**To:** design team
**Subject:** kick-off, voice-recording toy robot

Our retail customers want a battery toy robot for children from five. A child speaks to it and it says the words back. In between, it potters about the floor and acts alive. We plan 100,000 a year.

**What it must do**
- Record and replay at least 2.5 s of speech, with a face that lights up.
- Move over a smooth indoor floor at 80 mm/s or more. It should seem to walk, with its arms swinging in step.
- Notice a wall ahead and turn away, and answer a hand clap.
- Let a child pose its arms, and forgive a child who forces them. A hand holds a pencil 7 to 8 mm thick, or another object of up to 15 g.

**Limits**
- It stands in a window box measuring 190 mm wide, 120 mm deep and 240 mm high inside, with its hands lowered in front.
- It weighs at most 500 g with its cells.
- It runs at 6 V from AAA cells (IEC R03), and is rated at 5 W.
- The cells can be reached only with a tool, and whatever secures their door stays with the door. A cell put in backwards must do no harm.

**Abuse, each load held for ten seconds**
- 70 N pulling along or across a limb, on an ear, or up on the head.
- 110 N pressing down on the head.
- A twist of 0.34 N m on an arm.
- Nothing may break off. No finger may reach the running gear from below.

**How we make things**
We are a plastic-toy moulder. Our moulds can take two side slides at most. The line assembles by hand with power screwdrivers, so nobody should have to thread a lead through a closed hole.

Please come back with a layout, the reasons for it, and an honest list of what still needs testing.

**Design reasoning**

Positions are in mm: x from the middle plane, y backward, z up from the floor.

## What the brief asks of the mechanism

At 450 g the toy weighs 4.4 N, so the abuse loads are 16 to 25 times its weight. They size the shell and joints, while walking sizes only the drive. The 5 W rating allows 5 / 6 = 0.83 A.

## Seeming to walk without balancing

| Choice | Taken | Also weighed | Why it loses |
|---|---|---|---|
| Gait | Driven wheel in each foot; the leg rocks as it rolls | Feet that lift | The feet start 7 mm from the middle, so the weight must shift at least that far each step. At 80 mm/s and 1.3 cycles/s each foot must swing 15 mm each way |
| Steering | One motor per leg | One motor in the torso | Drive must cross two moving hips, and steering needs its own mechanism |
| Motor | Upright, on a face gear | Lying across the leg | Shaft, can and tags take 38 mm; 34 mm is free beside the hip frame above the ankle |
| Cells | Four side by side on the back | Two across each foot | A cell with its contacts takes 50 mm, which is the foot's whole outside width |

The wheels stand at y −12. A free roller under each heel, at y 26, stops the toy from pitching. The rollers hang from the torso's hip frames, so the torso stays upright while the feet shuffle.

## One motor turn to one shuffle

A 130-size motor turns 8:28, 10:28, 10:28 and 10:30 teeth, or 82:1.

- **Speed:** 9,100 rpm × 0.725 under load / 82.3 = 80 rpm. On a 24 mm tyre that is 100 mm/s.
- **Torque:** the floor can resist at most 0.8 × 2.2 N × 12 mm = 0.021 N m per wheel. The motor's walking load gives 0.55 mN m × 82.3 × 0.55 = 0.025 N m. It stalls at 0.09 N m.
- **Blocked wheel:** a sprung ridge clutch between output gear and wheel slips near 0.045 N m, half the stall torque.

A crank pin on the wheel's axle circles at 3 mm in an upright slot of the hip frame, 66 mm below the hip. The leg therefore rocks asin(3/66) = 2.6° each way. The flat sole ends 26 mm behind the axle and dips 1.2 mm there, which leaves about 1.4 mm of its 2.6 mm clearance. Toe and heel are raised further.

## Arms that swing, pose and give way

The leg's gear-case lid rises past the hip as a horn. A link from it works an 8.2 mm lever at the shoulder. The horn's effective radius is 33 mm, so the arm swings 2.6° × 33 / 8.2 = 10° each way.

- **Forced swing:** a 12-notch clutch clicks round near 0.26 N m. The link then sees 0.26 / 0.0082 = 32 N. Fins in the torso's back keep the link and horn engaged.
- **Posing:** a band slides round the shoulder disc from 20° to 42° below level, and the upper arm turns on a stub. One 30 N spring gives both their friction.
- **Holding:** arm and object need about 0.25 N × 40 mm + 0.15 N × 60 mm = 0.019 N m. The joints should slip near 0.15 and 0.055 N m.
- **Twist:** at the end of the lift, 0.34 N m puts about 0.34 / 0.0096 = 35 N on the slot's end.
- **Pull:** 70 N acting 45 mm off the arm's axis tips its root on a 12.2 mm collar. The stub carries 70 × 45 / 6.1 + 70 ≈ 590 N on 22 mm², or 27 MPa. The whole arm hangs on it, so I choose glass-filled nylon.
- **Thumb:** it swings 45° against an O-ring and closes on the pencil.

## Keeping the toy in one piece

Head and torso each split into front and back, with four screws from behind. Their seams trap the ears, button, shoulders and hip frames. The head's floor sits between a ledge and a flange of the neck, so the neck takes both a press and a pull. Each leg hangs on a headed 3 mm pin, pressed into the leg's outer half.

## Materials and tools at 100,000 a year

| Pieces | Material | Process and what it asks |
|---|---|---|
| Head, torso, legs, feet, arms, hands, trim | ABS | Injection moulded; 1.8 mm main walls, draft, openings that run out at a seam |
| Visor, eye lenses, chest insert | PC | Injection moulded; lets light through |
| Hip frames, gear cases and lids | PA6 | Injection moulded; tough, and bears moving parts |
| Shoulder shoes | PA6-GF30 | Injection moulded |
| Gears, cranks, wheels, rollers, links, levers | Acetal | Injection moulded; slides well |
| Tyres; microphone boot | TPE; silicone | Moulded, stripped off the core; pressed |
| Shafts, axles, hip pins | Steel C10C | Cold headed, knurled for pressing |
| Cell contacts | Steel DC01, nickelled | Stamped and bent |
| Springs | Spring steel | Coiled |
| Four circuit boards | FR4 | Etched and populated |

Bought parts are the motors, 28 mm speaker, electret microphone, switches, lamps, infrared pair, two reflective horn sensors, connectors, O-rings, cells, screws, the motors' suppressors, and the cover's brass insert and retaining washer.

## Voice, senses and supply

Speech at 8 kHz and 4 bits takes 8,000 × 0.5 × 3 = 12 kB for 3 s, so the controller needs at least 16 kB of RAM. The microphone sits in the chest in a soft boot, and the speaker faces backward from the head. The infrared pair looks out of the belly through separate tubes. An orange visor covers the eye and mouth lamps.

Two ribs stand 0.6 mm ahead of each plus contact, so only a cell's nub reaches it. The cover hooks at its toe and has one captive screw.

## Leads that are laid, not threaded

Each motor's pair lies in an open cleat close to the hip pin, where it flexes least. An eight-way loom runs up the neck with a plug at each end. Loops in the leads let the back shells stand 60 mm off while they are plugged in.

## Building and opening it

1. Fill the gear cases and close them.
2. Build each leg round its drive and hip frame, then press in the hip pin.
3. Fit trim, microphone and boards to the torso front.
4. Lay in legs and shoulders, push on the links, plug in and close the back.
5. Close the head round the neck, then cement on gauntlets and hands.
6. Fit cells and cover.

The head opens again by its screws, and after it, with the battery cover off, the torso. The cemented arms don't.

## Check against the brief

- **Speech, 2.5 s:** met by calculation, 3 s, if the controller has that RAM. It is lost at power-off. Three lamps light the face.
- **Speed, 80 mm/s:** met by calculation from 6 V, 100 mm/s, down to about 5.1 V. Missed on cells run down to 4.4 V, at about 64 mm/s. Do you need 80 mm/s that far down? It would take a stronger motor, which presses on the 5 W.
- **Seeming to walk:** by calculation the legs rock 2.6° and the arms swing 10°, but their step isn't shown until the controller is programmed. Nothing ties the two wheels together, because they steer, so left alone the legs would drift in and out of step. Two light sensors on the main board therefore each watch a pale tab on a horn, and need no leads. The tab stands 32.5 mm above the hip and moves 32.5 × 3 / 66 = 1.5 mm each way, so its gap to the sensor runs from 1 to 4 mm and back once a turn. A motor that runs 10% fast gains 36° in a turn; the controller is to see that and slow it, which should keep the legs close to half a turn apart.
- **Walls and claps:** to be tested. The wheels have no encoders, but the horn sensors count their whole turns. With the other wheel at rest, one turn swings the toy by 75 / 77 rad, or 56°, and leaves the legs in step.
- **Posing, pencil and 15 g:** the arm's friction is ample by calculation, 0.055 N m at the weaker joint against 0.019 N m; the thumb's grip is to be tested. A forced arm slips its clutch; whether the horn bears the link's 32 N is to be worked out.
- **Box:** met, about 171 × 105 × 210 mm with hands lowered, in 190 × 120 × 240 mm. Raised hands would not fit.
- **Mass, 500 g:** met on the estimate of 450 g; to be weighed.
- **6 V, 5 W:** with 0.01 A for each horn sensor, walking takes 0.52 A, or 3.1 W. Slipping clutches with full voice take 0.75 A, or 4.5 W, if all else draws 0.17 A; with the 0.27 A allowed for a start they take 2 × 0.29 + 0.27 = 0.85 A, or 5.1 W, which misses. That draw must be settled, and if it is the higher one, the controller must ease a blocked motor. Both motors starting together at full voltage would take 1.27 A, or 7.6 W. The controller is therefore to start each at 3 V and raise that over half a second, which slows each start a little. A motor of 12 ohms then draws 3 / 12 = 0.25 A, and the toy 2 × 0.25 + 0.27 = 0.77 A, or 4.6 W: inside 5 W once the ramp is programmed, if the 0.27 A holds. At 0.25 A a motor gives 0.84 mN m, and walking needs 0.55 mN m.
- **Cell door and reversed cells:** met. The door's screw is captive, and a reversed cell's flat end stops 0.6 mm short of the plus contact, so no current flows.
- **Abuse:** missed for now at the arm; the rest is to be tested. I estimate 75 N for an arm against 70 N, 140 N for a leg pulled sideways, and 135 N for the head against 110 N. For pulls on an ear, up on the head and along a leg, and for the arm's twist, the weakest sections must be worked out before the tests. The arm is the weak spot. Its 5 N in hand is too little for a child's safety: the piece that gives first must be found and strengthened, which may thicken the arm. The disc round its slot, the collar of the shoulder's shaft and the cemented joints are to be worked out first.
- **Fingers:** a hood closes the roller's window to an estimated 2.6 mm through the stride; that and the wheel's window are to be probed.
- **Two slides, no threaded leads:** met for the leads, as cleats and seams lie open. Each mould's slides must still be counted, and any piece that needs a third redrawn.

## To be done next

1. Arm: not yet changed in the model that follows, and holds up its release until a pull test passes.
2. Controller: the draw of all but the motors is to be settled. The motors' ramp, the legs' step and, if that draw is the higher one, the easing of a blocked motor are still to be programmed, then measured on a sample; the moulds needn't wait for it.
3. Moulds: before they are cut, count each one's slides, and work out the horn and the weakest sections named above.

design.py (build123d, millimetres) builds the pieces and their assembly, and ends with product, the parts list, where each made piece names the folder of its shop programs. Its other words: bodies: what moves as one, the first standing still; joins: how the copies of a body hold; joints: a tree, each at 0 in the pose drawn; holds_by: the pair that keeps a setting, or hand, or load; stops: copies that meet at the end of a range; rolls: how it runs on the floor; cables: drawn only; order: each copy with the way it comes from, and how far; show: about six seconds of the product at work; along: threaded on before the wire is fixed; yearly: how many are made in a year; spec: the ratings, loads, sizes and flows of such a product. Part 1 of 3:

FILE: design.py
"""Voice-recording toy robot: moulded shells, one geared motor in each leg, swinging arms that can be posed, four AAA cells."""

import functools
import math

from build123d import *


# Head, torso and legs are drawn in the robot's frame (left side, +x), arms about the arm's axis, gears about their own.
# An outline runs anticlockwise through corners (a, b) or (a, b, radius): (y, z) across x, (x, z) across y, (x, y) across z.

# ---- Mouldings and screws
WALL = 1.8
THIN_WALL = 1.4
RIB = 1.2
DRAFT = 1.0
BOSS_DRAFT = 0.6
GAP = 0.1
SCREW_D = 2.2  # tapping screws ST2.2
PILOT_D = 1.8
CLEAR_D = 2.5
BOSS_D = 4.6
WELL_D = 4.6  # the recess for a screw's head
WELL_TUBE_D = 6.8
WELL_FLOOR = 1.6
NEST = 0.8  # how far a boss enters the tube that meets it
LEAD_IN = 0.5
BIG_SCREW, BIG_PILOT_D, BIG_FLANGE_D = (2.9, 9.5), 2.4, 8  # washer-head tapping screws ST2.9, at the shoulders
PCB = 1.6

# ---- Head
HEAD_Z = 174.5
HEAD_SEAM = 4
HEAD_DRAFT = 1.5
HEAD_FLOOR = 148.2
HEAD_OVALS = {-1: [(HEAD_SEAM, 36.5, 35), (-14, 35.8, 33.4), (-41, 33, 27.6)], 1: [(HEAD_SEAM, 36.5, 35), (17, 36.1, 34.7), (30, 35.6, 34.2)]}  # y, half width, half height
BROW_Y, BROW_R, BROW_EDGE = -39, 49, 4  # the front dome: apex, radius, round at its rim
NAPE_Y, NAPE_R, NAPE_EDGE = 28, 150, 4
CREST_HALF, CREST_RISE = 8.5, 0.5
VISOR = [(8, 151.2, 1), (12.3, 158.2, 1), (28.2, 159.8, 2.5), (33.3, 169.5, 28), (31.8, 187, 24), (20.5, 198, 22), (9.5, 200.5, 0.8), (5.2, 192, 1)]
VISOR_WALL = 1.5
VISOR_FLOOR = -22
VISOR_PEG, VISOR_PEG_D = (23, 189.4), 2.6
VISOR_TAB = (15, 22, 159.9, 161.1)
FACE_SINK, FACE_RELIEF = 3.2, 0.4
EYE_PANEL = [(0.5, 171.3), (7.6, 171.3), (9.6, 168.6), (20.4, 169.2), (22.6, 179.5), (20.4, 185.2), (9.5, 189.5), (7, 187), (0.5, 187)]
MUZZLE = [(5.8, 155), (10, 162), (7, 170.2)]
CHEEK_VENT, CHEEK_VENTS_Z = (23.7, 26.8), (173.2, 175.6)
EYE = (13.2, 177.4)
EYE_D, EYE_SEAT_Y = 10.6, -30
LAMP_HOLE = 6.6
LAMP_STAND = 4  # from a board to its lamps
MOUTH_Z = 160.3
MOUTH = [(4.4, 157.2, 0.6), (2.6, 163, 0.6)]
LIP = [(-8.2, 163), (-5.2, 162.2), (-3.6, 165.4), (3.6, 165.4), (5.2, 162.2), (8.2, 163), (6.7, 168.5), (-6.7, 168.5)]
MOUTH_WINDOW = [(-6, 156, 1), (6, 156, 1), (9.4, 161, 1), (9.4, 171, 1), (-9.4, 171, 1), (-9.4, 161, 1)]
FACE_SCREW = (13.5, 166)
FACE_BOARD_Y = -18
FACE_BOARD = [(7, 155.5, 1), (18, 162.5, 1), (18, 184, 1)]
BROW_HOLE_Z = 196.4
PINHOLE_D = 1.8
HEAD_SCREWS = [(16.8, 197.6), (20, 155)]
HEAD_JOINT_Y = -10  # where the head's bosses meet
EAR_SIDE = [(22, 155.2), (30.5, 155.5), (45, 163.5, 1.5), (48, 175, 40), (47.3, 183.7, 1.5), (22, 190.5)]
EAR_PLAN = [(20, -15), (47.8, -9, 7), (47.8, 9, 7), (20, 15)]
EAR_FLANGE_X, EAR_FLANGE_R = 1.2, (30.6, 32.2)
EAR_FLANGE_HALF = 16
BUTTON = [(8.6, -7, 3.5), (9.2, 0), (8.6, 7, 3.5)]
BUTTON_RISE = 0.6
BUTTON_RIM_Z = 205.1  # its tabs lie 0.4 under the shell, so that the shell never holds the switch down
BUTTON_TABS = (9, 18)
BUTTON_TRAVEL = 0.3
BUTTON_BOARD_Z = 197.5
BUTTON_BOARD = (23.6, 16)
BUTTON_BOARD_TONGUE = (19.2, 18, 2)  # it centres the board between the front fins: width at its root and at its tip, length
TACT_HEIGHT = 5  # tact switch 6 x 6 x 5
SPEAKER_Z, SPEAKER_Y, SPEAKER_D = 182, 23.5, 28
GRILLE_R = 10
SWITCH_Z, SWITCH_Y = 160, 18.8
SWITCH_TRAVEL = 3
SWITCH_PITCH = 22
SLIDER, SLIDER_TOP = (6.4, 4.8), 9.9
SLIDER_FLANGE, SLIDER_FLANGE_Z = (13.4, 7), (5.1, 6.1)
KNOB = 3  # the switch's square knob

# ---- Torso
SKIRT_Z, TORSO_TOP = 71.7, 146.2
WAIST_X, CHEST_X = 43, 31
TORSO = [(WAIST_X, SKIRT_Z, 2.5), (WAIST_X, 105.5, 3), (CHEST_X, 113.5, 1), (CHEST_X, TORSO_TOP, 2.5)]
TORSO_FACE = [(38.5, 72.4, 2.5), (38.5, 105, 3), (26, 112.8, 1), (18, 144.5, 2.5)]
TORSO_CREASE_Y, TORSO_FACE_Y = -14, -33
BELLY_Y, BELLY_Z, BELLY_R = -30.5, 108, 130
BACK_CREASE_Y, BACK_Y = 15.5, 20.5
BACK_FACE = [(41, 72.2, 2.5), (41, 104.3, 3), (29.7, 111.8, 1), (28.5, 145.4, 2.5)]
NECK_HALF = (17, 13)
NECK_LEDGE = 1.5  # the head's floor rests on it
WAIST_SCREW = (36.9, 98.8)
YOKE_SCREW = (11.5, 138.5)  # under the battery cover
TORSO_JOINT_Y = -10
KEEL_HALF, KEEL_Z, KEEL_Y = 5, 66, 14
BEZEL = [(-24, [(14.8, 121.9, 2), (15.4, 141.8, 2)]), (-30.4, [(14, 122.2, 2), (14.2, 140.4, 2)]), (-33, [(12.6, 127.6, 2), (12.7, 139, 2)])]
BEZEL_ROOM = [(-23, [(13.3, 123.5, 1), (13.9, 140.3, 1)]), (-29.2, [(12.6, 123.9, 1), (12.8, 139.1, 1)]), (-31.7, [(12, 128.2, 1), (12.1, 138.4, 1)])]
BEZEL_WINDOW = [(11.3, 129.1, 0.6), (11.3, 137.5, 0.6)]
PEG_D = 2.4
BEZEL_PEG = (8.5, 126.4)
MIC_Z, MIC_Y = 120.6, -27.4
MIC_D, MIC_HEIGHT, BOOT_D, BOOT_HEIGHT = 6, 2.7, 8, 4
SENSOR_HALF, SENSOR_Z, SENSOR_Y = 7.7, (87.8, 97.4), -34.4
SENSOR_SEAT_Y = -26.2
SENSOR_EYE_X, SENSOR_EYE_D, SENSOR_FLANGE = 3.6, 5.3, 1.4
SENSOR_RIM_D, SENSOR_RIM_Y = 6.3, -33.4
SENSOR_SCREW_X = 12
CROTCH_PEGS = (77.5, 83.5)
BOARD_Y = -20.5  # the front face of the main and sensor boards
MAIN_BOARD = (48, 36)
MAIN_BOARD_Z = 117.3
MAIN_SCREW_X = 20.5
SENSOR_BOARD = [(7.8, -12.5, 1), (7.8, -5.5, 1), (15.5, -5.5, 1), (15.5, 5.5, 1)]

# ---- Backpack
PACK_BASE = [(32, 76, 3), (36.6, 122, 3), (28.3, 144.6, 3)]
PACK_FACE = [(24.5, 79, 3), (28, 121.4, 3), (22.6, 139.5, 3)]
PACK_Y = 37
PACK_PANEL = [(-18.3, 86, 1), (-3, 86, 1), (-1, 102, 1), (19.3, 103, 1), (19.6, 125.2, 1), (-13, 125.2, 1), (-13, 130, 1), (-18.5, 130, 1), (-21.4, 121.4, 1)]
PACK_DOME, PACK_DOME_D = (10.4, 92.4), 16
PACK_NOTCH = (4.8, 31, 78.7)  # for a fingernail: half width, y of its step, z of its floor
PACK_SCREW_Z, PACK_JOINT_Y, COVER_SCREW_Y = 135.8, 28.6, 34.5
PACK_WELL_D, PACK_BOSS_D = 5.4, 7.4
COVER_THREAD, COVER_SCREW_LENGTH, COVER_NECK = (2.5, 0.45), 10, (1.9, 6.6)  # a captive screw M2.5 and its neck
INSERT_D, INSERT_LENGTH = 3.5, 4
RETAINER = (2, 5, 0.5)  # a nylon washer that keeps the screw in the cover: bore, across, thick
PACK_SLIDE = 1.5  # the cover slides this far to hook its toe
CELL_D, CELL_LENGTH = 10.3, 44.3  # IEC R03 (AAA)
CELL_PITCH = 11.4
CELL_Y, CELL_Z = 26.75, 107.4
BAY = (46, 50.1)
BAY_TOP = 28.4
NUB_GUARD = 0.6  # how far two ribs stand before each plus contact; a cell's nub is 0.8 long at least
POLE_MARK = (4, 1, 0.3)  # length, width and height of a stroke
CONTACT_T, CONTACT_R, CONTACT_WIDTH = 0.3, 0.5, 5
CONTACT_BENDS, CONTACT_TIP, CONTACT_FOOT = (90, -30), 2, 5.5  # the tip leans back over the bay's wall, and leads the cell in
CELL_SPRING = (4, 0.45, BAY[1] - 2 * CONTACT_T - CELL_LENGTH)  # across, wire, fitted length; it lies within the 4.3 flat of an IEC R03's minus end
CONTACT_PEG_D, CONTACT_PEG_Y, CONTACT_TAG = 2, -2.8, (2.4, 3.2)
CONTACT_EAR, CONTACT_EAR_PEG = 3.2, 4.1  # an end contact's foot reaches out to one side, to a peg beside the cell spring
CONTACT_BRIDGES = ((-CELL_PITCH, 1), (0, -1), (CELL_PITCH, 1))  # each bridge's x, and its end of the bay
STAKE_D, STAKE_HEIGHT = 3.2, 0.5  # the head that a hot punch forms on each peg

# ---- Legs and feet
LEG_IN, LEG_CREASE_X, LEG_OUT = 6.8, 41.7, 48.4
LEG_RIM = LEG_IN + WALL
LEG_TOP = 70.4
LEG = [(-14.9, 29), (17.5, 29), (17, 42, 40), (15.4, 53, 40), (15, LEG_TOP), (-17, LEG_TOP), (-20.5, 58, 30), (-20.5, 46, 30)]
LEG_SIDE = [(-11, 29.5), (13.5, 29.5), (13, 42, 40), (11.6, 53, 40), (11.2, LEG_TOP - 0.4), (-13, LEG_TOP - 0.4), (-15.5, 58, 30), (-15.5, 46, 30)]
ARCH_X = WAIST_X + 0.6
ARCH_BASE = [(-15.2, 66), (13.4, 66), (11, 88.5, 11), (-12, 88.5, 11)]
ARCH_FACE = [(-13.6, 66.5), (11.2, 66.5), (7.5, 83.5, 7.5), (-8.5, 83.5, 7.5)]
ANKLE, ANKLE_D, ANKLE_X = (1, 32), 26, 55
# Toe bottom, both ends of the flat sole, heel bottom, heel belly, heel top, peak, instep, toe top and toe crease, at four places across the foot
# The sole rises 2 mm toward toe and heel, so that both clear the floor through the whole stride
SOLE_Z = 2.6
FOOT = [(7, [(-52, 4.7, 1.2), (-24, SOLE_Z), (14, SOLE_Z), (42.3, 4.4, 2.5), (43.5, 14, 40), (40.8, 33.8, 2), (12.6, 43.1), (-12, 31.7), (-49.6, 19.4), (-52.4, 16.3)]),
        (41, [(-49.3, 5, 1.2), (-24, 3), (14, 3), (41.8, 4.8, 2.5), (43, 14, 40), (40.3, 33.4, 2), (12.6, 42.7), (-12, 31.3), (-47.4, 19.2), (-49.8, 16)]),
        (47.5, [(-46.6, 5.1, 1.2), (-24, 3.1), (14, 3.1), (41.7, 4.9, 2.5), (42.9, 14, 40), (40.2, 33.3, 2), (12.6, 42.6), (-12, 30.4), (-45.4, 18.4), (-47, 15.6)]),
        (59, [(-42, 5.2, 1.2), (-24, 3.3), (14, 3.3), (41.4, 5.1, 2.5), (42.5, 11.5, 20), (41.2, 20.5, 2), (12.6, 29.8), (-12, 27), (-41, 16.6), (-42.3, 14)])]
FOOT_SIDE = [(48.4, -47), (57.6, -3), (50.5, 44)]  # the outer side seen from above: an arc
TOE_PLATE_X, TOE_PLATE_T = 40.5, 1.1
TOE_TAB_Y = -32
LEG_SCREW = (-14.6, 52)
FOOT_SCREWS = [(-43, 11.2), (31, 23)]
FOOT_JOINT_X = 37
LEG_LIP = [(15.9, 36), (21, 36), (21, 38.3), (15.9, 40)]  # lies under the foot's roof, and takes a pull on the foot
HIP_Z = 78
HIP_AXLE_D, HIP_AXLE_LENGTH, HIP_AXLE_HEAD = 3, 39.4, (5.5, 1)
TRUNNION_D, TRUNNION_X = 6.6, 36  # the leg's outer journal, which takes the axle's knurled end
FRAME_X, FRAME_T = 9.6, 2.8
FRAME_PRONG, FRAME_SHANK = 4.5, 7.5  # a prong's width, and half that of the shank under the torso
FRAME_SEAT_Y, FRAME_SEAT_Z, FRAME_TOP = (-17, 14.6), 79, 85.5
ROLLER, ROLLER_D, ROLLER_X = (26, 6.5), 13, (15.5, 43.5)
ROLLER_HUB, ROLLER_AXLE_LENGTH, AXLE_HEAD = 23.2, 31.7, (3.6, 0.8)
STRIDE = 3.4  # how far a sole moves each way
APRONS = [(12.5, 6), (36.9, 7.2)]  # the tips of the roller's hood, which shut the sole's window through the whole stride

# ---- Drive
MODULE = 0.5
MOTOR_TEETH, CROWN_TEETH, PINION_TEETH, GEAR_TEETH, OUTPUT_TEETH = 8, 28, 10, 28, 30
RATIO = CROWN_TEETH / MOTOR_TEETH * (GEAR_TEETH / PINION_TEETH) ** 2 * OUTPUT_TEETH / PINION_TEETH
SHIFT, BACKLASH = 0.3, 0.1
FACE_WIDTH = 2.2
ADDENDUM = {MOTOR_TEETH: 0.85, PINION_TEETH: 0.95, GEAR_TEETH: 1.1, OUTPUT_TEETH: 1.1}  # in modules; long teeth stay in mesh over the play of their shafts
SHAFT_D, SHAFT_LENGTH, SHAFT_HOLE = 2, 16, 2.15
WHEEL_AXLE_D = 3
KNURL_BITE = 0.1  # a knurl is drawn plain, at its crests, which bite this far into the bore
GEAR_KNURL = (5.5, 12.5)
CASE_X = 25  # the gear case's split, and the motor's axis
CASE_ROOM, CASE_HALF = 7.6, 9.2
WHEEL_D, RIM_D, TYRE_BORE = 24, 20, 19.5
WHEEL = (-12, WHEEL_D / 2)
WHEEL_X = (35, 42)
TYRE_LUGS, TYRE_LUG = 8, (3, 0.7)  # round the rim, in pockets of the tyre: square, height
HUB_D = 7
CRANK_THROW, CRANK_PIN_D, CRANK_D = 3, 3.2, 10
TRAIN_ANGLES = (25, 35, 117)  # from wheel to third gear, to second gear, to crown gear
MOTOR_REACH = 13  # from the crown gear's axis to the motor's face
MOTOR_LENGTH, MOTOR_D, MOTOR_FLATS = 25, 20, 15  # motor 130
CASE_SCREWS = [(12, 37.6), (-12.8, 25.2)]
CASE_MOUNTS = [(-14.2, 62), (-11.3, 37.2)]
CASE_PEGS, CASE_PEG = [(-20.3, 20.3), (16.3, 19.3)], (2.4, 4)  # across, long: they enter the lid before the shafts do
LEG_JOINT_X = 13
EAR_T = 2.4
HORN_PIN, HORN_R = (11.5, 112), 3.2
HORN_EYE_R = 4.2
HORN_SENSOR, HORN_SENSOR_AT, HORN_SENSOR_GAP = (2.9, 3.6, 1.7), (22, 110.5), 2.5  # width, length, height; its x and z on the main board; from its face to the horn's tab in mid-stride
CLEAT, CLEAT_D, CLEAT_THROAT = (-2.2, 86), 2.7, 1.2  # an open keyhole in the horn; the motor's leads are laid in, which keeps their flexing off the solder
STUD_D = 4.4
CLUTCH_SPRING = (4.2, 0.5, 7.2)  # across, wire, fitted length; the axle is its pilot
CLUTCH_LIFT, CLUTCH_FLANK = 0.4, 50
AXLE_X = (14, WHEEL_X[1])
LINK_T, LINK_WIDTH, LINK_EYE_R = 2.4, 4, 3.7
KEEPER = [(19.5, 107.5), (19.5, 129.3), (-8, 128.8), (-8, 124), (8, 108)]  # a fin in the torso's back that keeps the link on its studs
HORN_STOP, HORN_PLAY = (6, 7), 0.5  # a second fin, outside the horn: how far it reaches ahead of the stud, its height; its gap at the tip

# ---- Arms: u runs out along the upper arm, v backward along the forearm, w up
SHOULDER_X, SHOULDER_Z = 30.5, 133.5
DISC_R, DISC_HALF, DISC_RIM = 12, 13.5, 0.7
BAND_HALF = 4.5
JOURNAL_D, COLLAR_D, COLLAR_T = 13, 17, 2  # the torso's wall lies between the disc and this collar
SHOULDER_WALL = 3.2  # that wall, from the armpit up
SHOULDER_NOTCHES, NOTCH_R = 12, 4.6
LEVER_R, LEVER_ANGLE, LEVER_HUB_D, LEVER_HUB, LEVER_T = 8.2, 225, 12, 5, 4.6
ARM_DROOP, ARM_PITCH = {1: 26, -1: 24}, {1: 27, -1: 24.5}
DROOP_LIMITS = (20, 42)  # as far as the band slides round the disc
ARM_LIMITS = {1: (-224.5, 42.5), -1: (-231.5, 43.3)}  # turned by hand, until the gauntlet meets the torso behind, or the palm in front
BAR, BAR_U = 12.4, (13.5, 27.6)
SPIGOT, STUB_D, ARM_FLOOR = 10.9, 6, 2.2
BAND_BOSS_D, BAND_BOSS_U = 8.4, 16.5  # the upper arm's inner bearing and the spring's seat
SHOE, SHOE_U = (12, 7.4), 6.5
SHOE_NECK_U = 12.4  # to here the stub is square, and keyed in the band
BACKPLATE_T, BACKPLATE_RELIEF = 3, 1.5  # its thickness, and what is left where the shoe swings close
ARM_SPRING = (8.2, 1, 6.2)  # across, wire, fitted length
GAUNTLET_U, GAUNTLET_HALF = 41, 14.8
GAUNTLET_V = (-31.3, 7.5, 11)  # mouth, rear corners, rear crown
GAUNTLET_W = (8, 9.8)  # at the corners, at the crown
SOCKET_U, SOCKET_V, SOCKET_W = 21.2, (-9.6, 7), 7.1
HAND_SPLIT, HAND_TOP, PALM_BOTTOM = -2.5, 9.2, -11
HAND = [(-10.5, -66, 9.2), (19.4, -66, 9.2), (17.6, -31.5, 9.2), (-13, -31.5, 9.2)]
HAND_WALL = 1.6
KNUCKLE_V, CUFF_V = -55, -24
PALM_FLOOR = PALM_BOTTOM + 0.2 + HAND_WALL
RING, RING_D, RING_OUT = (-6, KNUCKLE_V), 4.4, 7.6
RING_W = (8.4, 10.1)
FINGERS = [(-5, -1, 1.3), (3.7, 0, 0), (12.1, 2.5, -2.4)]  # each: across, back, up
FINGER_JOINTS = [(0, 5, (-66, 0.4), (-58.5, 8.8)), (0.7, 4.9, (-66.8, -7), (-65, 3.2)), (1.4, 4.7, (-62, -11.2), (-66.8, -4.6))]  # each: across, half width, low and high edge
THUMB_PIVOT, THUMB_OPEN = (-13.5, -48.4), 45
THUMB_HOLLOW, PENCIL_D = (6.4, -9.2), 8  # in the face that meets the first finger
THUMB_PEG_D, THUMB_EYE_D, THUMB_NECK, THUMB_W = 3.6, 8, 6, -6
THUMB_RING = (4, 1.5, 1.2)  # O-ring: bore, cord, squeezed height
HAND_SCREW = (7, -45)


# ---------------------------------------------------------------- Features that many pieces share

def across(axis, at):
    """The sketch plane square to an axis, at that coordinate."""
    return {"x": Plane.YZ.offset(at), "y": Plane.XZ.offset(-at), "z": Plane.XY.offset(at)}[axis]


def point(axis, at, spot):
    return across(axis, at).from_local_coords(tuple(spot[:2]))


def both(half):
    """A symmetric outline from its right half, listed upward."""
    return [*half, *((-p[0], *p[1:]) for p in reversed(half))]


def pair(spot):
    return [spot, (-spot[0], spot[1])]


def rect(a0, a1, b0, b1, radius=0):
    return [(a0, b0, radius), (a1, b0, radius), (a1, b1, radius), (a0, b1, radius)]


def centred(size, radius=1):
    return rect(-size[0] / 2, size[0] / 2, -size[1] / 2, size[1] / 2, radius)


def polar(start, length, angle):
    return start[0] + length * math.cos(math.radians(angle)), start[1] + length * math.sin(math.radians(angle))


def strip(start, end, width):
    """The outline of a straight web between two spots."""
    angle = math.degrees(math.atan2(end[1] - start[1], end[0] - start[0]))
    return [polar(spot, width / 2, angle + turn) for spot, turn in ((start, -90), (end, -90), (end, 90), (start, 90))]


def rise(length, angle=DRAFT):
    return abs(length) * math.tan(math.radians(angle))


def corners(outline):
    """Each corner with its radius and the directions that arrive and leave."""
    spots = [Vector(p[0], p[1]) for p in outline]
    for k, p in enumerate(outline):
        yield spots[k], p[2] if len(p) > 2 else 0, (spots[k] - spots[k - 1]).normalized(), (spots[(k + 1) % len(spots)] - spots[k]).normalized()


def inset(outline, by):
    """The outline moved inward."""
    moved = []
    for spot, radius, arrives, leaves in corners(outline):
        new = spot + Vector(0, 0, by).cross(arrives + leaves) / (1 + arrives.dot(leaves))
        moved.append((new.X, new.Y, radius and max(radius - by * math.copysign(1, arrives.cross(leaves).Z), 0.5)))
    return moved


def profile(axis, at, outline):
    """The outline as a face of lines and arcs."""
    bends = []
    for spot, radius, arrives, leaves in corners(outline):
        half = math.acos(min(arrives.dot(leaves), 1)) / 2
        run = radius * math.tan(half)
        bends.append((spot - arrives * run, spot + leaves * run, arrives))
    edges = []
    for (start, end, arrives), following in zip(bends, bends[1:] + bends[:1]):
        if (end - start).length > 1e-6:
            edges.append(Edge.make_tangent_arc(start, arrives, end))
        edges.append(Edge.make_line(end, following[0]))
    return across(axis, at) * Face(Wire(edges))


def slab(axis, start, end, outline, lean=0):
    """An outline extruded along an axis; its sides lean in from the start by the draft angle."""
    way = point(axis, end, (0, 0)) - point(axis, start, (0, 0))
    with BuildPart() as part:
        extrude(profile(axis, start, outline), amount=way.length, dir=way.normalized())
        if lean:
            sides = [f for f in part.faces() if abs(f.normal_at().dot(way.normalized())) < 0.5]
            draft(sides, Plane(point(axis, start, (0, 0)), z_dir=way), lean)
    return part.part.solid()


def rod(axis, start, end, spot, d, lean=0):
    """A boss, peg or hole along an axis, d across at its start."""
    way = point(axis, end, spot) - point(axis, start, spot)
    base = Plane(point(axis, start, spot), z_dir=way)
    return Solid.make_cone(d / 2, d / 2 - rise(way.length, lean), way.length, base) if lean else Solid.make_cylinder(d / 2, way.length, base)


def post(axis, tip, root, spot, d):
    """A drafted boss, d across at its tip."""
    return rod(axis, tip, root, spot, d, -BOSS_DRAFT)


def lead_in(axis, mouth, inside, spot, d, size=LEAD_IN):
    """The chamfer at the mouth of a bore."""
    return rod(axis, mouth, mouth + math.copysign(size + GAP, inside - mouth), spot, d + 2 * size, 45)


def pilot(axis, mouth, floor, spot, d=PILOT_D):
    """The pilot hole of a tapping screw, with its lead-in."""
    way = math.copysign(1, floor - mouth)
    return rod(axis, mouth, floor, spot, d, BOSS_DRAFT) + rod(axis, mouth, mouth + way * 0.3, spot, d + 0.6, 45)


def peg(axis, root, tip, spot, d, lean=0):
    """A peg or stud, d across at its root, with a chamfered tip."""
    neck = tip - math.copysign(0.4, tip - root)
    return rod(axis, root, neck, spot, d, lean) + rod(axis, neck, tip, spot, d - 2 * rise(neck - root, lean), 45)


def well(axis, joint, outside, spot):
    """The recess and the hole of a screw whose tube ends at the joint."""
    way = math.copysign(1, outside - joint)
    return post(axis, joint + way * WELL_FLOOR, outside, spot, WELL_D) + rod(axis, joint - way, joint + way * 2 * WELL_FLOOR, spot, CLEAR_D)


def tube(axis, joint, root, spot):
    """The tube round a screw's recess; the boss that it meets enters its end."""
    way = math.copysign(1, root - joint)
    return post(axis, joint - way * NEST, root, spot, WELL_TUBE_D) - rod(axis, joint - way * 2, joint, spot, BOSS_D + 2 * GAP)


def within(body, *features):
    """Bosses and ribs, ended where they run into a wall."""
    return [solid for feature in features for solid in (feature & body).solids()]


def skin(axis, *sections):
    """A faceted body through (place, outline) sections."""
    with BuildPart() as part:
        loft([profile(axis, at, outline) for at, outline in sections], ruled=True)
    return part.part.solid()


def turned(outline, axis=Axis.Z):
    """An outline (radius, height) revolved about z, then laid along the axis."""
    with BuildPart() as part:
        revolve(profile("y", 0, outline), Axis.Z)
    return part.part.solid().moved(Plane(axis.position, z_dir=axis.direction).location)


def pillow(outline, start, end, edge, lean=2):
    """A drafted block along z whose far edges are rounded."""
    with BuildPart() as part:
        add(slab("z", start, end, outline, lean))
        fillet(part.faces().sort_by(Axis.Z)[-1 if end > start else 0].edges(), edge)
    return part.part.solid()


def ball(centre, radius):
    return Solid.make_sphere(radius, Plane(centre))


def mirrored(part):
    return part.mirror(Plane.YZ)


EVERYTHING = rect(-300, 300, -300, 300)


# ---------------------------------------------------------------- The skin: outer bodies, or the room within a wall

def oval(y, width, height):
    """A section of the head, begun at the chin."""
    turns = [math.radians(15 * k) for k in range(24)]
    return Face(Wire(Edge.make_spline([(width * math.sin(t), y, HEAD_Z - height * math.cos(t)) for t in turns], periodic=True, parameters=list(range(25)))))


@functools.cache
def head_round(side, wall=0.0):
    """The front (-1) or back (1) of the head: a loft through ovals, closed by a dome."""
    apex, radius, edge = (BROW_Y, BROW_R, BROW_EDGE) if side < 0 else (NAPE_Y, NAPE_R, NAPE_EDGE)
    ovals = [oval(y, width - wall, height - wall) for y, width, height in HEAD_OVALS[side]]
    with BuildPart() as part:
        loft(ovals)
        add(ball((0, apex - side * radius, HEAD_Z), radius - wall), mode=Mode.INTERSECT)
        fillet(part.edges().filter_by(lambda e: side * e.center().Y > 20 and e.length > 20 and e.geom_type != GeomType.CIRCLE), edge - wall)
    return part.part.solid()


@functools.cache
def head_half(side, wall=0.0):
    """The same, flat underneath."""
    return head_round(side, wall) & slab("y", HEAD_SEAM - side, side * 50, rect(-50, 50, HEAD_FLOOR + wall, 230), DRAFT)


def brow(depth):
    """The ball of the front dome, so far under the skin."""
    return ball((0, BROW_Y + BROW_R, HEAD_Z), BROW_R - depth)


@functools.cache
def ear_body(wall=0.0):
    side = inset(EAR_SIDE, wall)
    return (slab("y", 0, 16, side, HEAD_DRAFT) + slab("y", 0, -16, side, HEAD_DRAFT)) & slab("z", 140, 200, inset(EAR_PLAN, wall))


def belly(depth=0.0):
    """The ball that crowns the torso's front."""
    return ball((0, BELLY_Y + BELLY_R, BELLY_Z), BELLY_R - depth)


@functools.cache
def torso_half(side, wall=0.0):
    crease, end, face = (TORSO_CREASE_Y, TORSO_FACE_Y, TORSO_FACE) if side < 0 else (BACK_CREASE_Y, BACK_Y - wall, BACK_FACE)
    facet = wall * (1.1 if side < 0 else 0.7)
    body = skin("y", (0, inset(both(TORSO), wall)), (crease - side * wall / 4, inset(both(TORSO), wall + rise(crease))), (end, inset(both(face), facet)))
    return body & belly(wall) if side < 0 else body


@functools.cache
def pack_body(wall=0.0):
    return skin("y", (BACK_Y + GAP / 2, inset(both(PACK_BASE), 1.1 * wall)), (PACK_Y - wall, inset(both(PACK_FACE), 0.7 * wall)))


@functools.cache
def leg_body(wall=0.0, start=LEG_RIM):
    """With a wall: the room inside, open above and below."""
    def section(outline, by):
        moved = inset(outline, by)
        return [(y, z + (wall + 0.6) * (-1 if k < 2 else k in (4, 5)) * (wall > 0), r) for k, (y, z, r) in enumerate(moved)]
    return skin("x", (start, section(LEG, wall)), (LEG_CREASE_X - wall / 3, section(LEG, wall + 0.4)), (LEG_OUT - wall, section(LEG_SIDE, wall / 2)))


def arch_body(wall=0.0):
    return skin("x", (ARCH_X, inset(ARCH_BASE, 1.3 * wall)), (LEG_OUT - wall, inset(ARCH_FACE, 0.5 * wall)))


def ankle_body():
    r = ANKLE_D / 2
    return turned([(0, LEG_OUT - WALL), (r, LEG_OUT - WALL), (r - 0.2, ANKLE_X - 1.6, 0.8), (r - 2, ANKLE_X - 1), (r - 2.3, ANKLE_X, 0.5), (0, ANKLE_X)], Axis((0, *ANKLE), (1, 0, 0)))


@functools.cache
def foot_body(wall=0.0):
    with BuildPart() as part:
        with BuildSketch():
            with BuildLine():
                side = ThreePointArc(*((x - wall, y) for x, y in FOOT_SIDE))
                Polyline(side @ 1, (FOOT_SIDE[2][0] - wall - 2, 60), (0, 60), (0, -60), (FOOT_SIDE[0][0] - wall - 4, -60), side @ 0)
            make_face()
        extrude(amount=50)
        add(skin("x", *((x - (wall / 3 if k else 0), inset(outline, wall * (1.3 if k == 3 else 1))) for k, (x, outline) in enumerate(FOOT))), mode=Mode.INTERSECT)
    return part.part.solid()


@functools.cache
def gauntlet_body(wall=0.0):
    mouth, corner, crown = GAUNTLET_V
    with BuildPart() as part:
        for v, by in ((mouth, wall), (crown + 1, wall + rise(crown - mouth, BOSS_DRAFT))):
            with BuildSketch(across("y", v)):
                with BuildLine():
                    u, edge, top = GAUNTLET_HALF - by, GAUNTLET_W[0] - by, GAUNTLET_W[1] - by
                    for way in (1, -1):
                        ThreePointArc((way * u, way * edge), (0, way * top), (-way * u, way * edge))
                        Line((-way * u, way * edge), (-way * u, -way * edge))
                make_face()
        loft(ruled=True)
        radius = (GAUNTLET_HALF ** 2 + (crown - corner) ** 2) / (2 * (crown - corner))
        add(rod("z", -20, 20, (0, crown - radius), 2 * (radius - wall)) + slab("z", -20, 20, rect(-40, 40, -40, crown - 10)), mode=Mode.INTERSECT)
        fillet(part.edges().filter_by(lambda e: e.center().Y > mouth + 1), 0.7)
    return part.part.solid()


def socket_body():
    """The boss on the gauntlet's inner side that takes the upper arm."""
    with BuildPart() as part:
        add(slab("x", -GAUNTLET_HALF + 1.5, SOCKET_U - GAUNTLET_U, rect(SOCKET_V[0], SOCKET_V[1], -SOCKET_W, SOCKET_W, 2.5), DRAFT))
        fillet(part.faces().sort_by(Axis.X)[0].edges(), 0.6)
    return part.part.solid()


def cuff_body(side, wall):
    """The wrist, which enters the gauntlet's mouth."""
    by = WALL + 1.5 * GAP
    half, corner, crown = GAUNTLET_HALF - by, GAUNTLET_W[0] - by, GAUNTLET_W[1] - by
    radius = (half ** 2 + (crown - corner) ** 2) / (2 * (crown - corner))
    block = slab("z", HAND_SPLIT, side * 12, inset(rect(-half, half, -40 - 3 * wall, CUFF_V, 2.5), wall), BOSS_DRAFT)
    return block & rod("y", -50, -20, (0, side * (crown - radius)), 2 * (radius - wall))


@functools.cache
def hand_body(side, wall=0.0):
    """The back of the hand (1) or the palm (-1), with cuff and ball of the thumb."""
    end, edge = (HAND_TOP, 8.4) if side > 0 else (PALM_BOTTOM, 5)
    ball_end = 4.5 if side > 0 else PALM_BOTTOM + 0.2
    u, v = THUMB_PIVOT
    with BuildPart() as part:
        add(pillow(inset(HAND, wall), HAND_SPLIT, end - side * wall, edge - wall))
        add(cuff_body(side, wall))
        add(pillow(inset([(u - 6.4, v - 6.4, 6), (0, v - 6.4, 6), (0, v + 15, 6), (u - 6.4, v + 6.5, 9)], wall), HAND_SPLIT, ball_end - side * wall, (5 if side > 0 else 2.6) - wall))
    return part.part.solid()


def joint_of_finger(u, half, low, high):
    """One joint of a finger: a drafted block whose front runs from its low edge (v, w) to its high edge."""
    with BuildPart() as part:
        add(slab("y", KNUCKLE_V + 3, -75, rect(u - half, u + half, low[1], high[1]), HEAD_DRAFT))
        split(bisect_by=Plane((u, *low), z_dir=(0, high[1] - low[1], low[0] - high[0])))
        fillet(part.edges().filter_by(lambda e: e.center().Y < KNUCKLE_V + 2.9), 2.3)
    return part.part.solid()


def finger_joints():
    for u, back, up in FINGERS:
        for shift, half, low, high in FINGER_JOINTS:
            yield joint_of_finger(u + shift, half, (low[0] + back, low[1] + up), (high[0] + back, high[1] + up))


def on_arm(side):
    return Pos(side * SHOULDER_X, 0, SHOULDER_Z) * Rot(0, side * ARM_DROOP[side], 0) * Rot(ARM_PITCH[side], 0, 0)


def on_forearm(side):
    return on_arm(side) * Pos(side * GAUNTLET_U, 0, 0)


# ---------------------------------------------------------------- Head

def head_notches(side):
    """The openings that the seam halves: neck, button and ears."""
    neck = slab("y", HEAD_SEAM - side, side * (NECK_HALF[1] + GAP), rect(-NECK_HALF[0] - 2 * GAP, NECK_HALF[0] + 2 * GAP, HEAD_FLOOR - 2, HEAD_FLOOR + 4), DRAFT)
    button = Pos(0, HEAD_SEAM) * slab("z", BUTTON_RIM_Z - 1, 214, inset(both(BUTTON), -2 * GAP))
    ears = [Pos(0, HEAD_SEAM) * Rot(0, 0, turn) * (ear_body(-GAP) - ear_ring(EAR_FLANGE_R[0] - 0.5)) for turn in (0, 180)]
    return [neck, button, *ears]


def head_fins(side):
    """Slotted fins that take the button board, and hooks behind the ears' flanges."""
    fins, root = [], side * 40
    hook_x, flange_end = EAR_FLANGE_X + EAR_FLANGE_R[0] - GAP, HEAD_SEAM + side * (EAR_FLANGE_HALF + GAP)
    board_end = HEAD_SEAM + side * (BUTTON_BOARD[1] / 2 + GAP)
    for way in (1, -1):
        x = way * (BUTTON_BOARD[0] / 2 - RIB)
        slot = slab("y", HEAD_SEAM, board_end, rect(-20, 20, BUTTON_BOARD_Z - GAP / 2, BUTTON_BOARD_Z + PCB + GAP / 2))
        fins.append(slab("y", board_end - side * 2.8, root, rect(x - THIN_WALL / 2, x + THIN_WALL / 2, BUTTON_BOARD_Z - 4, 215), -BOSS_DRAFT) - slot)
        hook = slab("y", flange_end - side * 4, root, rect(*sorted((way * (hook_x - 4.5), way * 40)), HEAD_Z - THIN_WALL / 2, HEAD_Z + THIN_WALL / 2), -BOSS_DRAFT)
        fins.append(hook - slab("y", flange_end, HEAD_SEAM, rect(*sorted((way * hook_x, way * 45)), 160, 190), -BOSS_DRAFT))
    return fins


def head_webs(tip, root, width):
    """Webs that tie the screw bosses to the wall."""
    ties = [*((spot, (1.4 * spot[0], HEAD_Z + 1.4 * (spot[1] - HEAD_Z))) for spot in pair(HEAD_SCREWS[0])), *((spot, (1.1 * spot[0], HEAD_FLOOR - 2)) for spot in pair(HEAD_SCREWS[1]))]
    return [slab("y", tip, root, strip(spot, end, width), -BOSS_DRAFT) for spot, end in ties]


def visor_recess(wall=0.0):
    return slab("y", VISOR_FLOOR + wall, -45, inset(both(VISOR), -GAP - wall), -BOSS_DRAFT)


def lamp_spots():
    return [*pair(EYE), (0, MOUTH_Z)]


def head_screw_spots():
    return [spot for screw in HEAD_SCREWS for spot in pair(screw)]


def visor_tabs(play=0.0):
    x0, x1, z0, z1 = VISOR_TAB
    return [inset(rect(a, b, z0, z1), -play) for a, b in ((x0, x1), (-x1, -x0))]


def make_head_front():
    with BuildPart() as part:
        add(head_half(-1))
        add(head_half(-1, WALL) - visor_recess(WALL), mode=Mode.SUBTRACT)
        bosses = [post("y", HEAD_JOINT_Y, -30, spot, BOSS_D) for spot in head_screw_spots()]
        add(within(head_half(-1, WALL / 2), *bosses, *head_webs(HEAD_JOINT_Y - 2, -30, RIB), *head_fins(-1)))
        add([post("y", FACE_BOARD_Y, VISOR_FLOOR, spot, 5.5) for spot in pair(FACE_SCREW)])
        add([visor_recess(), *head_notches(-1)], mode=Mode.SUBTRACT)
        add([pilot("y", HEAD_JOINT_Y, floor, spot) for screw, floor in zip(HEAD_SCREWS, (VISOR_FLOOR + WALL, -27)) for spot in pair(screw)], mode=Mode.SUBTRACT)
        with BuildSketch(across("y", FACE_BOARD_Y)):
            add(profile("z", 0, MOUTH_WINDOW))
            with Locations(*pair(EYE)):
                Circle(LAMP_HOLE / 2)
            with Locations(*pair(FACE_SCREW)):
                Circle(CLEAR_D / 2)
            with Locations(*pair(VISOR_PEG)):
                Circle(VISOR_PEG_D / 2 + 0.05)
        extrude(amount=FACE_BOARD_Y - VISOR_FLOOR + 0.1, mode=Mode.SUBTRACT)
        add([slab("y", VISOR_FLOOR - 0.1, VISOR_FLOOR + WALL + 0.1, tab) for tab in visor_tabs(GAP)], mode=Mode.SUBTRACT)
        add(rod("y", -40, -25, (0, BROW_HOLE_Z), PINHOLE_D), mode=Mode.SUBTRACT)
    return part.part


def switch_dish():
    return slab("y", NAPE_Y - 1.5, 30, rect(-7.3, 7.3, SWITCH_Z - 3.3, SWITCH_Z + 3.3, 2), -10)


def make_head_back():
    width, height = SLIDER
    reach = (width + SWITCH_TRAVEL) / 2 + 3 * GAP
    slot = rect(-reach, reach, SWITCH_Z - height / 2 - 2 * GAP, SWITCH_Z + height / 2 + 2 * GAP, 0.5)
    with BuildPart() as part:
        add(head_half(1))
        add(head_round(1, -CREST_RISE) & (slab("y", HEAD_SEAM, 35, rect(-CREST_HALF, CREST_HALF, SPEAKER_Z, 220), DRAFT) - rod("y", 20, 36, (0, SPEAKER_Z), 2 * GRILLE_R)))
        add(head_half(1, WALL), mode=Mode.SUBTRACT)
        seat = post("y", SPEAKER_Y - 2.6, 30, (0, SPEAKER_Z), SPEAKER_D + 2.6) - post("y", SPEAKER_Y, 20, (0, SPEAKER_Z), SPEAKER_D + GAP) - rod("y", 20, 31, (0, SPEAKER_Z), SPEAKER_D - 1.8, DRAFT)
        bosses = [post("y", SWITCH_Y, 30, spot, BOSS_D) for spot in pair((SWITCH_PITCH / 2, SWITCH_Z))]
        add(within(head_half(1, WALL / 2), seat, *bosses, *head_webs(HEAD_SEAM + 1, 30, 3), *head_fins(1)))
        add(within(head_half(1, WALL / 2) + slab("y", HEAD_JOINT_Y - 2, HEAD_SEAM + 1, rect(-25, 25, 151, 203)), *(tube("y", HEAD_JOINT_Y, 30, spot) for spot in head_screw_spots())))
        add(head_notches(1), mode=Mode.SUBTRACT)
        add([well("y", HEAD_JOINT_Y, 30, spot) for spot in head_screw_spots()], mode=Mode.SUBTRACT)
        add([pilot("y", SWITCH_Y, 25.4, spot) for spot in pair((SWITCH_PITCH / 2, SWITCH_Z))], mode=Mode.SUBTRACT)
        # The speaker's ring: a shallow groove, open along three arcs
        ring = rod("y", 24, 30, (0, SPEAKER_Z), 2 * GRILLE_R + 1.1) - rod("y", 23, 31, (0, SPEAKER_Z), 2 * GRILLE_R - 1.1)
        add(ring - ball((0, NAPE_Y - NAPE_R, HEAD_Z), NAPE_R - 0.4), mode=Mode.SUBTRACT)
        add([ring & slab("y", 24, 30, [(0, SPEAKER_Z), polar((0, SPEAKER_Z), 20, angle - 22), polar((0, SPEAKER_Z), 20, angle + 22)]) for angle in (90, 210, 330)], mode=Mode.SUBTRACT)
        add([switch_dish(), slab("y", 24, 30, slot)], mode=Mode.SUBTRACT)
    return part.part


def make_visor():
    with BuildPart() as part:
        add(head_half(-1) & slab("y", VISOR_FLOOR, -45, both(VISOR), BOSS_DRAFT))
        add(head_round(-1, VISOR_WALL) & slab("y", VISOR_FLOOR + 1, -45, inset(both(VISOR), RIB), BOSS_DRAFT), mode=Mode.SUBTRACT)
        pegs = [post("y", VISOR_FLOOR + 2.6, -35, spot, VISOR_PEG_D - 0.05) for spot in pair(VISOR_PEG)]
        add(within(brow(VISOR_WALL / 2), *pegs, *(slab("y", VISOR_FLOOR + WALL, -38, tab, -BOSS_DRAFT) for tab in visor_tabs())))
    return part.part


def make_face_plate():
    with BuildPart() as part:
        add((brow(FACE_SINK) - brow(FACE_SINK + THIN_WALL)) & slab("y", VISOR_FLOOR, -45, inset(both([(*p[:2], p[2] if p[2] > 5 else 0) for p in VISOR]), 2.8)))
        # A raised panel round each eye, and the muzzle
        panel = slab("y", VISOR_FLOOR, -45, EYE_PANEL)
        add(within(brow(FACE_SINK - FACE_RELIEF) - brow(FACE_SINK + 0.5), panel, mirrored(panel), slab("y", VISOR_FLOOR, -45, both(MUZZLE))))
        add(within(brow(FACE_SINK - 2.5 * FACE_RELIEF), *(post("y", EYE_SEAT_Y + THIN_WALL, -40, spot, EYE_D + 2.2) for spot in pair(EYE))))
        add(within(brow(FACE_SINK + 0.7), *(post("y", VISOR_FLOOR, -40, spot, BOSS_D) for spot in pair(FACE_SCREW))))
        add([post("y", EYE_SEAT_Y, -40, spot, EYE_D) for spot in pair(EYE)], mode=Mode.SUBTRACT)
        add([pilot("y", VISOR_FLOOR, -30.8, spot) for spot in pair(FACE_SCREW)], mode=Mode.SUBTRACT)
        with BuildSketch(across("y", VISOR_FLOOR)):
            with Locations(*pair(EYE)):
                Circle(LAMP_HOLE / 2)
            with Locations(*pair((VISOR_PEG[0] + 0.7, VISOR_PEG[1] + 0.5))):
                Circle(2.9)
        extrude(amount=20, mode=Mode.SUBTRACT)
        vents = [rect(*sorted(way * x for x in CHEEK_VENT), z - 0.6, z + 0.6) for way in (1, -1) for z in CHEEK_VENTS_Z]
        add([slab("y", VISOR_FLOOR, -45, opening) for opening in (both(MOUTH), LIP, *vents)], mode=Mode.SUBTRACT)
    return part.part


def make_eye_lens():
    r = EYE_D / 2 - 0.05
    with BuildPart() as part:
        add(turned([(r - 1.2, 0), (r, 0), (r - 0.05, 2.4, 0.8), (r - 1.6, 2.9), (0, 2.9), (0, 1.7), (r - 1.3, 1.7)]))
        add([ball((*spot, 2), 1.3) - slab("z", 0, 2.5, EVERYTHING) for spot in [(0, 0), *(polar((0, 0), 2.5, 60 * k) for k in range(6))]])
    return part.part


def ear_ring(radius):
    return rod("y", -30, 30, (EAR_FLANGE_X, HEAD_Z), 2 * radius)


def make_ear():
    with BuildPart() as part:
        add(ear_body())
        add(slab("x", 20, 40, rect(-EAR_FLANGE_HALF, EAR_FLANGE_HALF, 157.5, 187, 1)) & ear_ring(EAR_FLANGE_R[1]))
        add([ear_body(1.5), ear_ring(EAR_FLANGE_R[0])], mode=Mode.SUBTRACT)
    return part.part


def make_head_button():
    top = HEAD_OVALS[1][0][2] + BUTTON_RISE
    with BuildPart() as part:
        add(slab("z", BUTTON_RIM_Z + RIB, 215, both(BUTTON), DRAFT) & rod("y", -10, 10, (0, HEAD_Z), 2 * top))
        fillet(part.faces().sort_by(Axis.Z)[-1].edges(), 0.5)
        add(slab("z", BUTTON_RIM_Z, BUTTON_RIM_Z + RIB, both(BUTTON)))
        add(slab("z", BUTTON_RIM_Z, BUTTON_RIM_Z + RIB, centred(BUTTON_TABS)))
        add(slab("z", BUTTON_RIM_Z, 215, inset(both(BUTTON), THIN_WALL), DRAFT) & rod("y", -10, 10, (0, HEAD_Z), 2 * (top - 1.5)), mode=Mode.SUBTRACT)
        add(post("z", BUTTON_BOARD_Z + PCB + TACT_HEIGHT, HEAD_Z + top - 0.8, (0, 0), 2.6))
    return part.part


def make_switch_slider():
    """About the switch's knob; z points out of the head, from the switch's face."""
    under, over = SLIDER_FLANGE_Z
    with BuildPart() as part:
        add(slab("z", under, over, centred(SLIDER_FLANGE, 0.8)))
        add(slab("z", over, SLIDER_TOP, centred(SLIDER, 0.6), BOSS_DRAFT))
        add(slab("z", under, 2 * GAP, centred((KNOB + 2 * RIB, KNOB + 2 * RIB), 0.6), BOSS_DRAFT))
        add(slab("z", 0, SLIDER_TOP - WALL, centred((KNOB + 0.06, KNOB + 0.06), 0), BOSS_DRAFT), mode=Mode.SUBTRACT)
        add([rod("y", -4, 4, (x, SLIDER_TOP + 0.2), 1) for x in (-1.8, 0, 1.8)], mode=Mode.SUBTRACT)
    return part.part


# ---------------------------------------------------------------- Torso

def keel_room(side):
    return slab("y", 0, side * (KEEL_Y - WALL), rect(WALL - KEEL_HALF, KEEL_HALF - WALL, KEEL_Z + WALL, SKIRT_Z + 4), DRAFT)


def torso_shell(side):
    """Half the torso with the keel between the legs, the thick walls that bear the shoulders, and the neck, whose flange is thick where it takes a pull on the head."""
    (x, y), armpit, inner = NECK_HALF, TORSO[2][1], CHEST_X - SHOULDER_WALL
    pad = slab("y", 0, side * 30, [(CHEST_X - RIB, armpit), (CHEST_X, armpit), (CHEST_X, TORSO_TOP), (inner, TORSO_TOP), (inner, armpit + 6)], -BOSS_DRAFT)
    flange_z = HEAD_FLOOR + WALL + 0.25
    with BuildPart() as part:
        add(torso_half(side))
        add(slab("y", 0, side * y, rect(-x, x, TORSO_TOP - 1, flange_z + 1), DRAFT))
        add(slab("y", 0, side * (y + NECK_LEDGE), rect(-x - NECK_LEDGE, x + NECK_LEDGE, TORSO_TOP - 1, HEAD_FLOOR), BOSS_DRAFT))
        add(slab("y", 0, side * (y + 2), rect(-x - 1.6, x + 1.6, flange_z, flange_z + THIN_WALL), BOSS_DRAFT))
        add(slab("y", 0, side * (y + 2), rect(2.5 - x, x - 2.5, flange_z, flange_z + 2.3), BOSS_DRAFT))
        add(slab("y", 0, side * KEEL_Y, rect(-KEEL_HALF, KEEL_HALF, KEEL_Z, SKIRT_Z + 1, 0.8), DRAFT))
        add(torso_half(side, WALL), mode=Mode.SUBTRACT)
        add(keel_room(side), mode=Mode.SUBTRACT)
        add(within(torso_half(side, WALL / 2), pad, mirrored(pad)))
    return part.part

def torso_notches(side):
    """The openings that the seam halves: neck, legs, shoulders and the legs' trunnions."""
    x, y = NECK_HALF
    notches = [slab("y", 0, side * (y - WALL), rect(WALL - x, x - WALL, TORSO_TOP - 4, HEAD_FLOOR + 6), DRAFT)]
    for way in (1, -1):
        notches += [slab("y", 0, -11 if side < 0 else FRAME_SEAT_Y[1] - 0.4, rect(*sorted((way * (LEG_IN - 0.6), way * 30)), SKIRT_Z - 2, SKIRT_Z + 3), DRAFT),
                    rod("x", way * (CHEST_X - 5), way * (CHEST_X + 2), (0, SHOULDER_Z), JOURNAL_D + 0.3),
                    rod("x", way * (WAIST_X - 3), way * (WAIST_X + 2), (0, HIP_Z), TRUNNION_D + 3.5 * GAP)]
    return notches


def frame_seats(side):
    """Sockets for the tabs of the two hip frames, with flared mouths."""
    mouth = FRAME_SEAT_Y[side > 0]
    for way in (1, -1):
        x0, x1 = sorted((way * (FRAME_X - GAP), way * (FRAME_X + FRAME_T + GAP)))
        room = rect(x0, x1, FRAME_SEAT_Z - 4, FRAME_SEAT_Z + 4)
        hollows = [slab("y", mouth, side * 35, room, BOSS_DRAFT), slab("y", mouth, mouth + side * 1.2, inset(room, -LEAD_IN), 30)]
        yield slab("y", mouth, side * 35, rect(x0 - RIB, x1 + RIB, SKIRT_Z, FRAME_SEAT_Z + 4 + RIB), -BOSS_DRAFT) - hollows


def link_keeper():
    """The fin beside the left arm's link; its tip is bevelled, and pushes the link home."""
    tip, face = KEEPER[2][0], LINK_X - 4 * GAP
    fin = slab("y", tip, BACK_Y, rect(face - THIN_WALL, face, 100, 140), -BOSS_DRAFT) & slab("x", 0, CHEST_X, KEEPER)
    return fin - slab("z", 100, 140, [(face - LEAD_IN, tip), (face + LEAD_IN, tip), (face + LEAD_IN, tip + 3)])


def horn_stop():
    """The fin outside the left leg's horn, which keeps the horn's stud in the link when the arm is forced; its tip is bevelled."""
    (y, z), (reach, height) = HORN_PIN, HORN_STOP
    tip, face = y - reach, CASE_X + HORN_PLAY
    fin = slab("y", tip, BACK_Y, rect(face, face + THIN_WALL, z - height / 2, z + height / 2), -BOSS_DRAFT)
    return fin - slab("z", z - height, z + height, [(face - LEAD_IN, tip), (face + LEAD_IN, tip), (face - LEAD_IN, tip + 3)])


def torso_screw_spots():
    return [*pair(WAIST_SCREW), *pair(YOKE_SCREW)]


def waist_webs(tip, root, width):
    return [slab("y", tip, root, strip(spot, (1.3 * spot[0], spot[1]), width), -BOSS_DRAFT) for spot in pair(WAIST_SCREW)]


def sensor_outline(grow=0.0):
    return inset(rect(-SENSOR_HALF, SENSOR_HALF, *SENSOR_Z, 1.2), -grow)


def sensor_window():
    return slab("y", SENSOR_SEAT_Y, -31, sensor_outline(GAP), BOSS_DRAFT)


def board_screw_spots():
    return [*pair((MAIN_SCREW_X, MAIN_BOARD_Z)), *pair((SENSOR_SCREW_X, sum(SENSOR_Z) / 2))]


def make_torso_front():
    with BuildPart() as part:
        add(torso_shell(-1))
        hood = slab("y", -29, -36, rect(-SENSOR_HALF, SENSOR_HALF, SENSOR_Z[1] + 2 * GAP, SENSOR_Z[1] + 4, 0.8), 2)
        add(hood & slab("x", -10, 10, [(SENSOR_Y, 90), (-28, 90), (-28, 102.5), (SENSOR_Y + 0.4, 100, 1.5)]))
        bosses = [post("y", TORSO_JOINT_Y, -35, spot, BOSS_D) for spot in torso_screw_spots()] + [post("y", BOARD_Y, -35, spot, BOSS_D) for spot in board_screw_spots()]
        mic_seat = post("y", MIC_Y + BOOT_HEIGHT + 0.2, -35, (0, MIC_Z), BOOT_D + 2 * RIB) - post("y", MIC_Y, -20, (0, MIC_Z), BOOT_D - 0.2)
        add(within(torso_half(-1, WALL / 2), *bosses, *waist_webs(TORSO_JOINT_Y - 2, -35, RIB), *frame_seats(-1), mic_seat, slab("y", SENSOR_SEAT_Y, -35, sensor_outline(2.4), -DRAFT)))
        add([*torso_notches(-1), sensor_window()], mode=Mode.SUBTRACT)
        add([pilot("y", TORSO_JOINT_Y, -22.4, spot) for spot in torso_screw_spots()] + [pilot("y", BOARD_Y, -27.2, spot) for spot in board_screw_spots()], mode=Mode.SUBTRACT)
        with BuildSketch(across("y", -22)):
            with Locations((0, MIC_Z)):
                Circle(PINHOLE_D / 2)
            with Locations(*pair(BEZEL_PEG), *((0, z) for z in CROTCH_PEGS)):
                Circle(PEG_D / 2 + 0.05)
        extrude(amount=10, mode=Mode.SUBTRACT)
    return part.part


def cell_places():
    """Each cell's x, and the way that its plus end points."""
    return [((k - 1.5) * CELL_PITCH, (-1) ** k) for k in range(4)]


def contact_path():
    """A tongue's middle line: the corners of its two bends and its tip, as (y, z) from where the foot ends."""
    first, second = CONTACT_BENDS
    middle = CONTACT_R + CONTACT_T / 2
    knee = (middle, CONTACT_T / 2)
    crest = (middle, BAY_TOP + CONTACT_T - BACK_Y)
    return knee, crest, polar(crest, middle * math.tan(math.radians(-second / 2)) + CONTACT_TIP, first + second)


def contact_z(end):
    """Where the feet of the upper (1) or lower (-1) contacts end, so that their tongues stand against the bay's walls."""
    return CELL_Z + end * (BAY[1] / 2 - CONTACT_R - CONTACT_T)


def contact_face(end):
    return CELL_Z + end * (BAY[1] / 2 - CONTACT_T)


def cell_guides(x, way):
    """Two ribs that only a cell's nub passes, so that a reversed cell gets no contact; and the marks of its poles on the bay's floor."""
    face, (length, width, height) = contact_face(way), POLE_MARK
    ramp = [(BACK_Y, face + way), (BACK_Y, face - way * NUB_GUARD), (BAY_TOP - 1.2, face - way * (NUB_GUARD - 0.06)), (BAY_TOP, face + way * CONTACT_T), (BAY_TOP, face + way)]
    ribs = [slab("x", *(x + side * (CONTACT_WIDTH / 2 + out) for out in (2 * GAP, 2 * GAP + RIB)), ramp) for side in (1, -1)]
    strokes = [(way, (length, width)), (way, (width, length)), (-way, (length, width))]
    return ribs + [Pos(x, 0, CELL_Z + end * 5.5) * slab("y", BACK_Y, BACK_Y + height, centred(size, 0)) for end, size in strokes]


def cover_boss():
    """Takes the brass insert of the battery cover's screw."""
    spot, floor = (0, PACK_SCREW_Z), PACK_JOINT_Y - INSERT_LENGTH
    return post("y", PACK_JOINT_Y, BACK_Y, spot, PACK_BOSS_D), [rod("y", PACK_JOINT_Y, floor, spot, INSERT_D), rod("y", floor, BACK_Y, spot, INSERT_D - 0.3, BOSS_DRAFT)]


def toe_pocket():
    """The pocket under the bridge into which the battery cover's toe slides, formed through a window."""
    return slab("y", BACK_Y - WALL - 1, BACK_Y + 1.6, rect(-6.3, 6.3, PACK_BASE[0][1] - 1.9, PACK_BASE[0][1] + 0.2), BOSS_DRAFT)


def contact_peg_spots():
    """Where the hot punch passes the cell springs: at each plus tongue, in the middle of each bridge, and in the ear of the minus end."""
    places = [*cell_places(), *CONTACT_BRIDGES, (-1.5 * CELL_PITCH + CONTACT_EAR_PEG, -1)]
    return [(x, contact_z(end) + end * CONTACT_PEG_Y) for x, end in places]


def contact_peg(spot, staked):
    """A peg through a contact's foot: with its head, or as it is moulded."""
    top = BACK_Y + CONTACT_T
    if staked:
        return rod("y", BACK_Y, top, spot, CONTACT_PEG_D) + rod("y", top, top + STAKE_HEIGHT, spot, STAKE_D)
    return rod("y", BACK_Y, top + STAKE_HEIGHT * (STAKE_D / CONTACT_PEG_D) ** 2, spot, CONTACT_PEG_D)
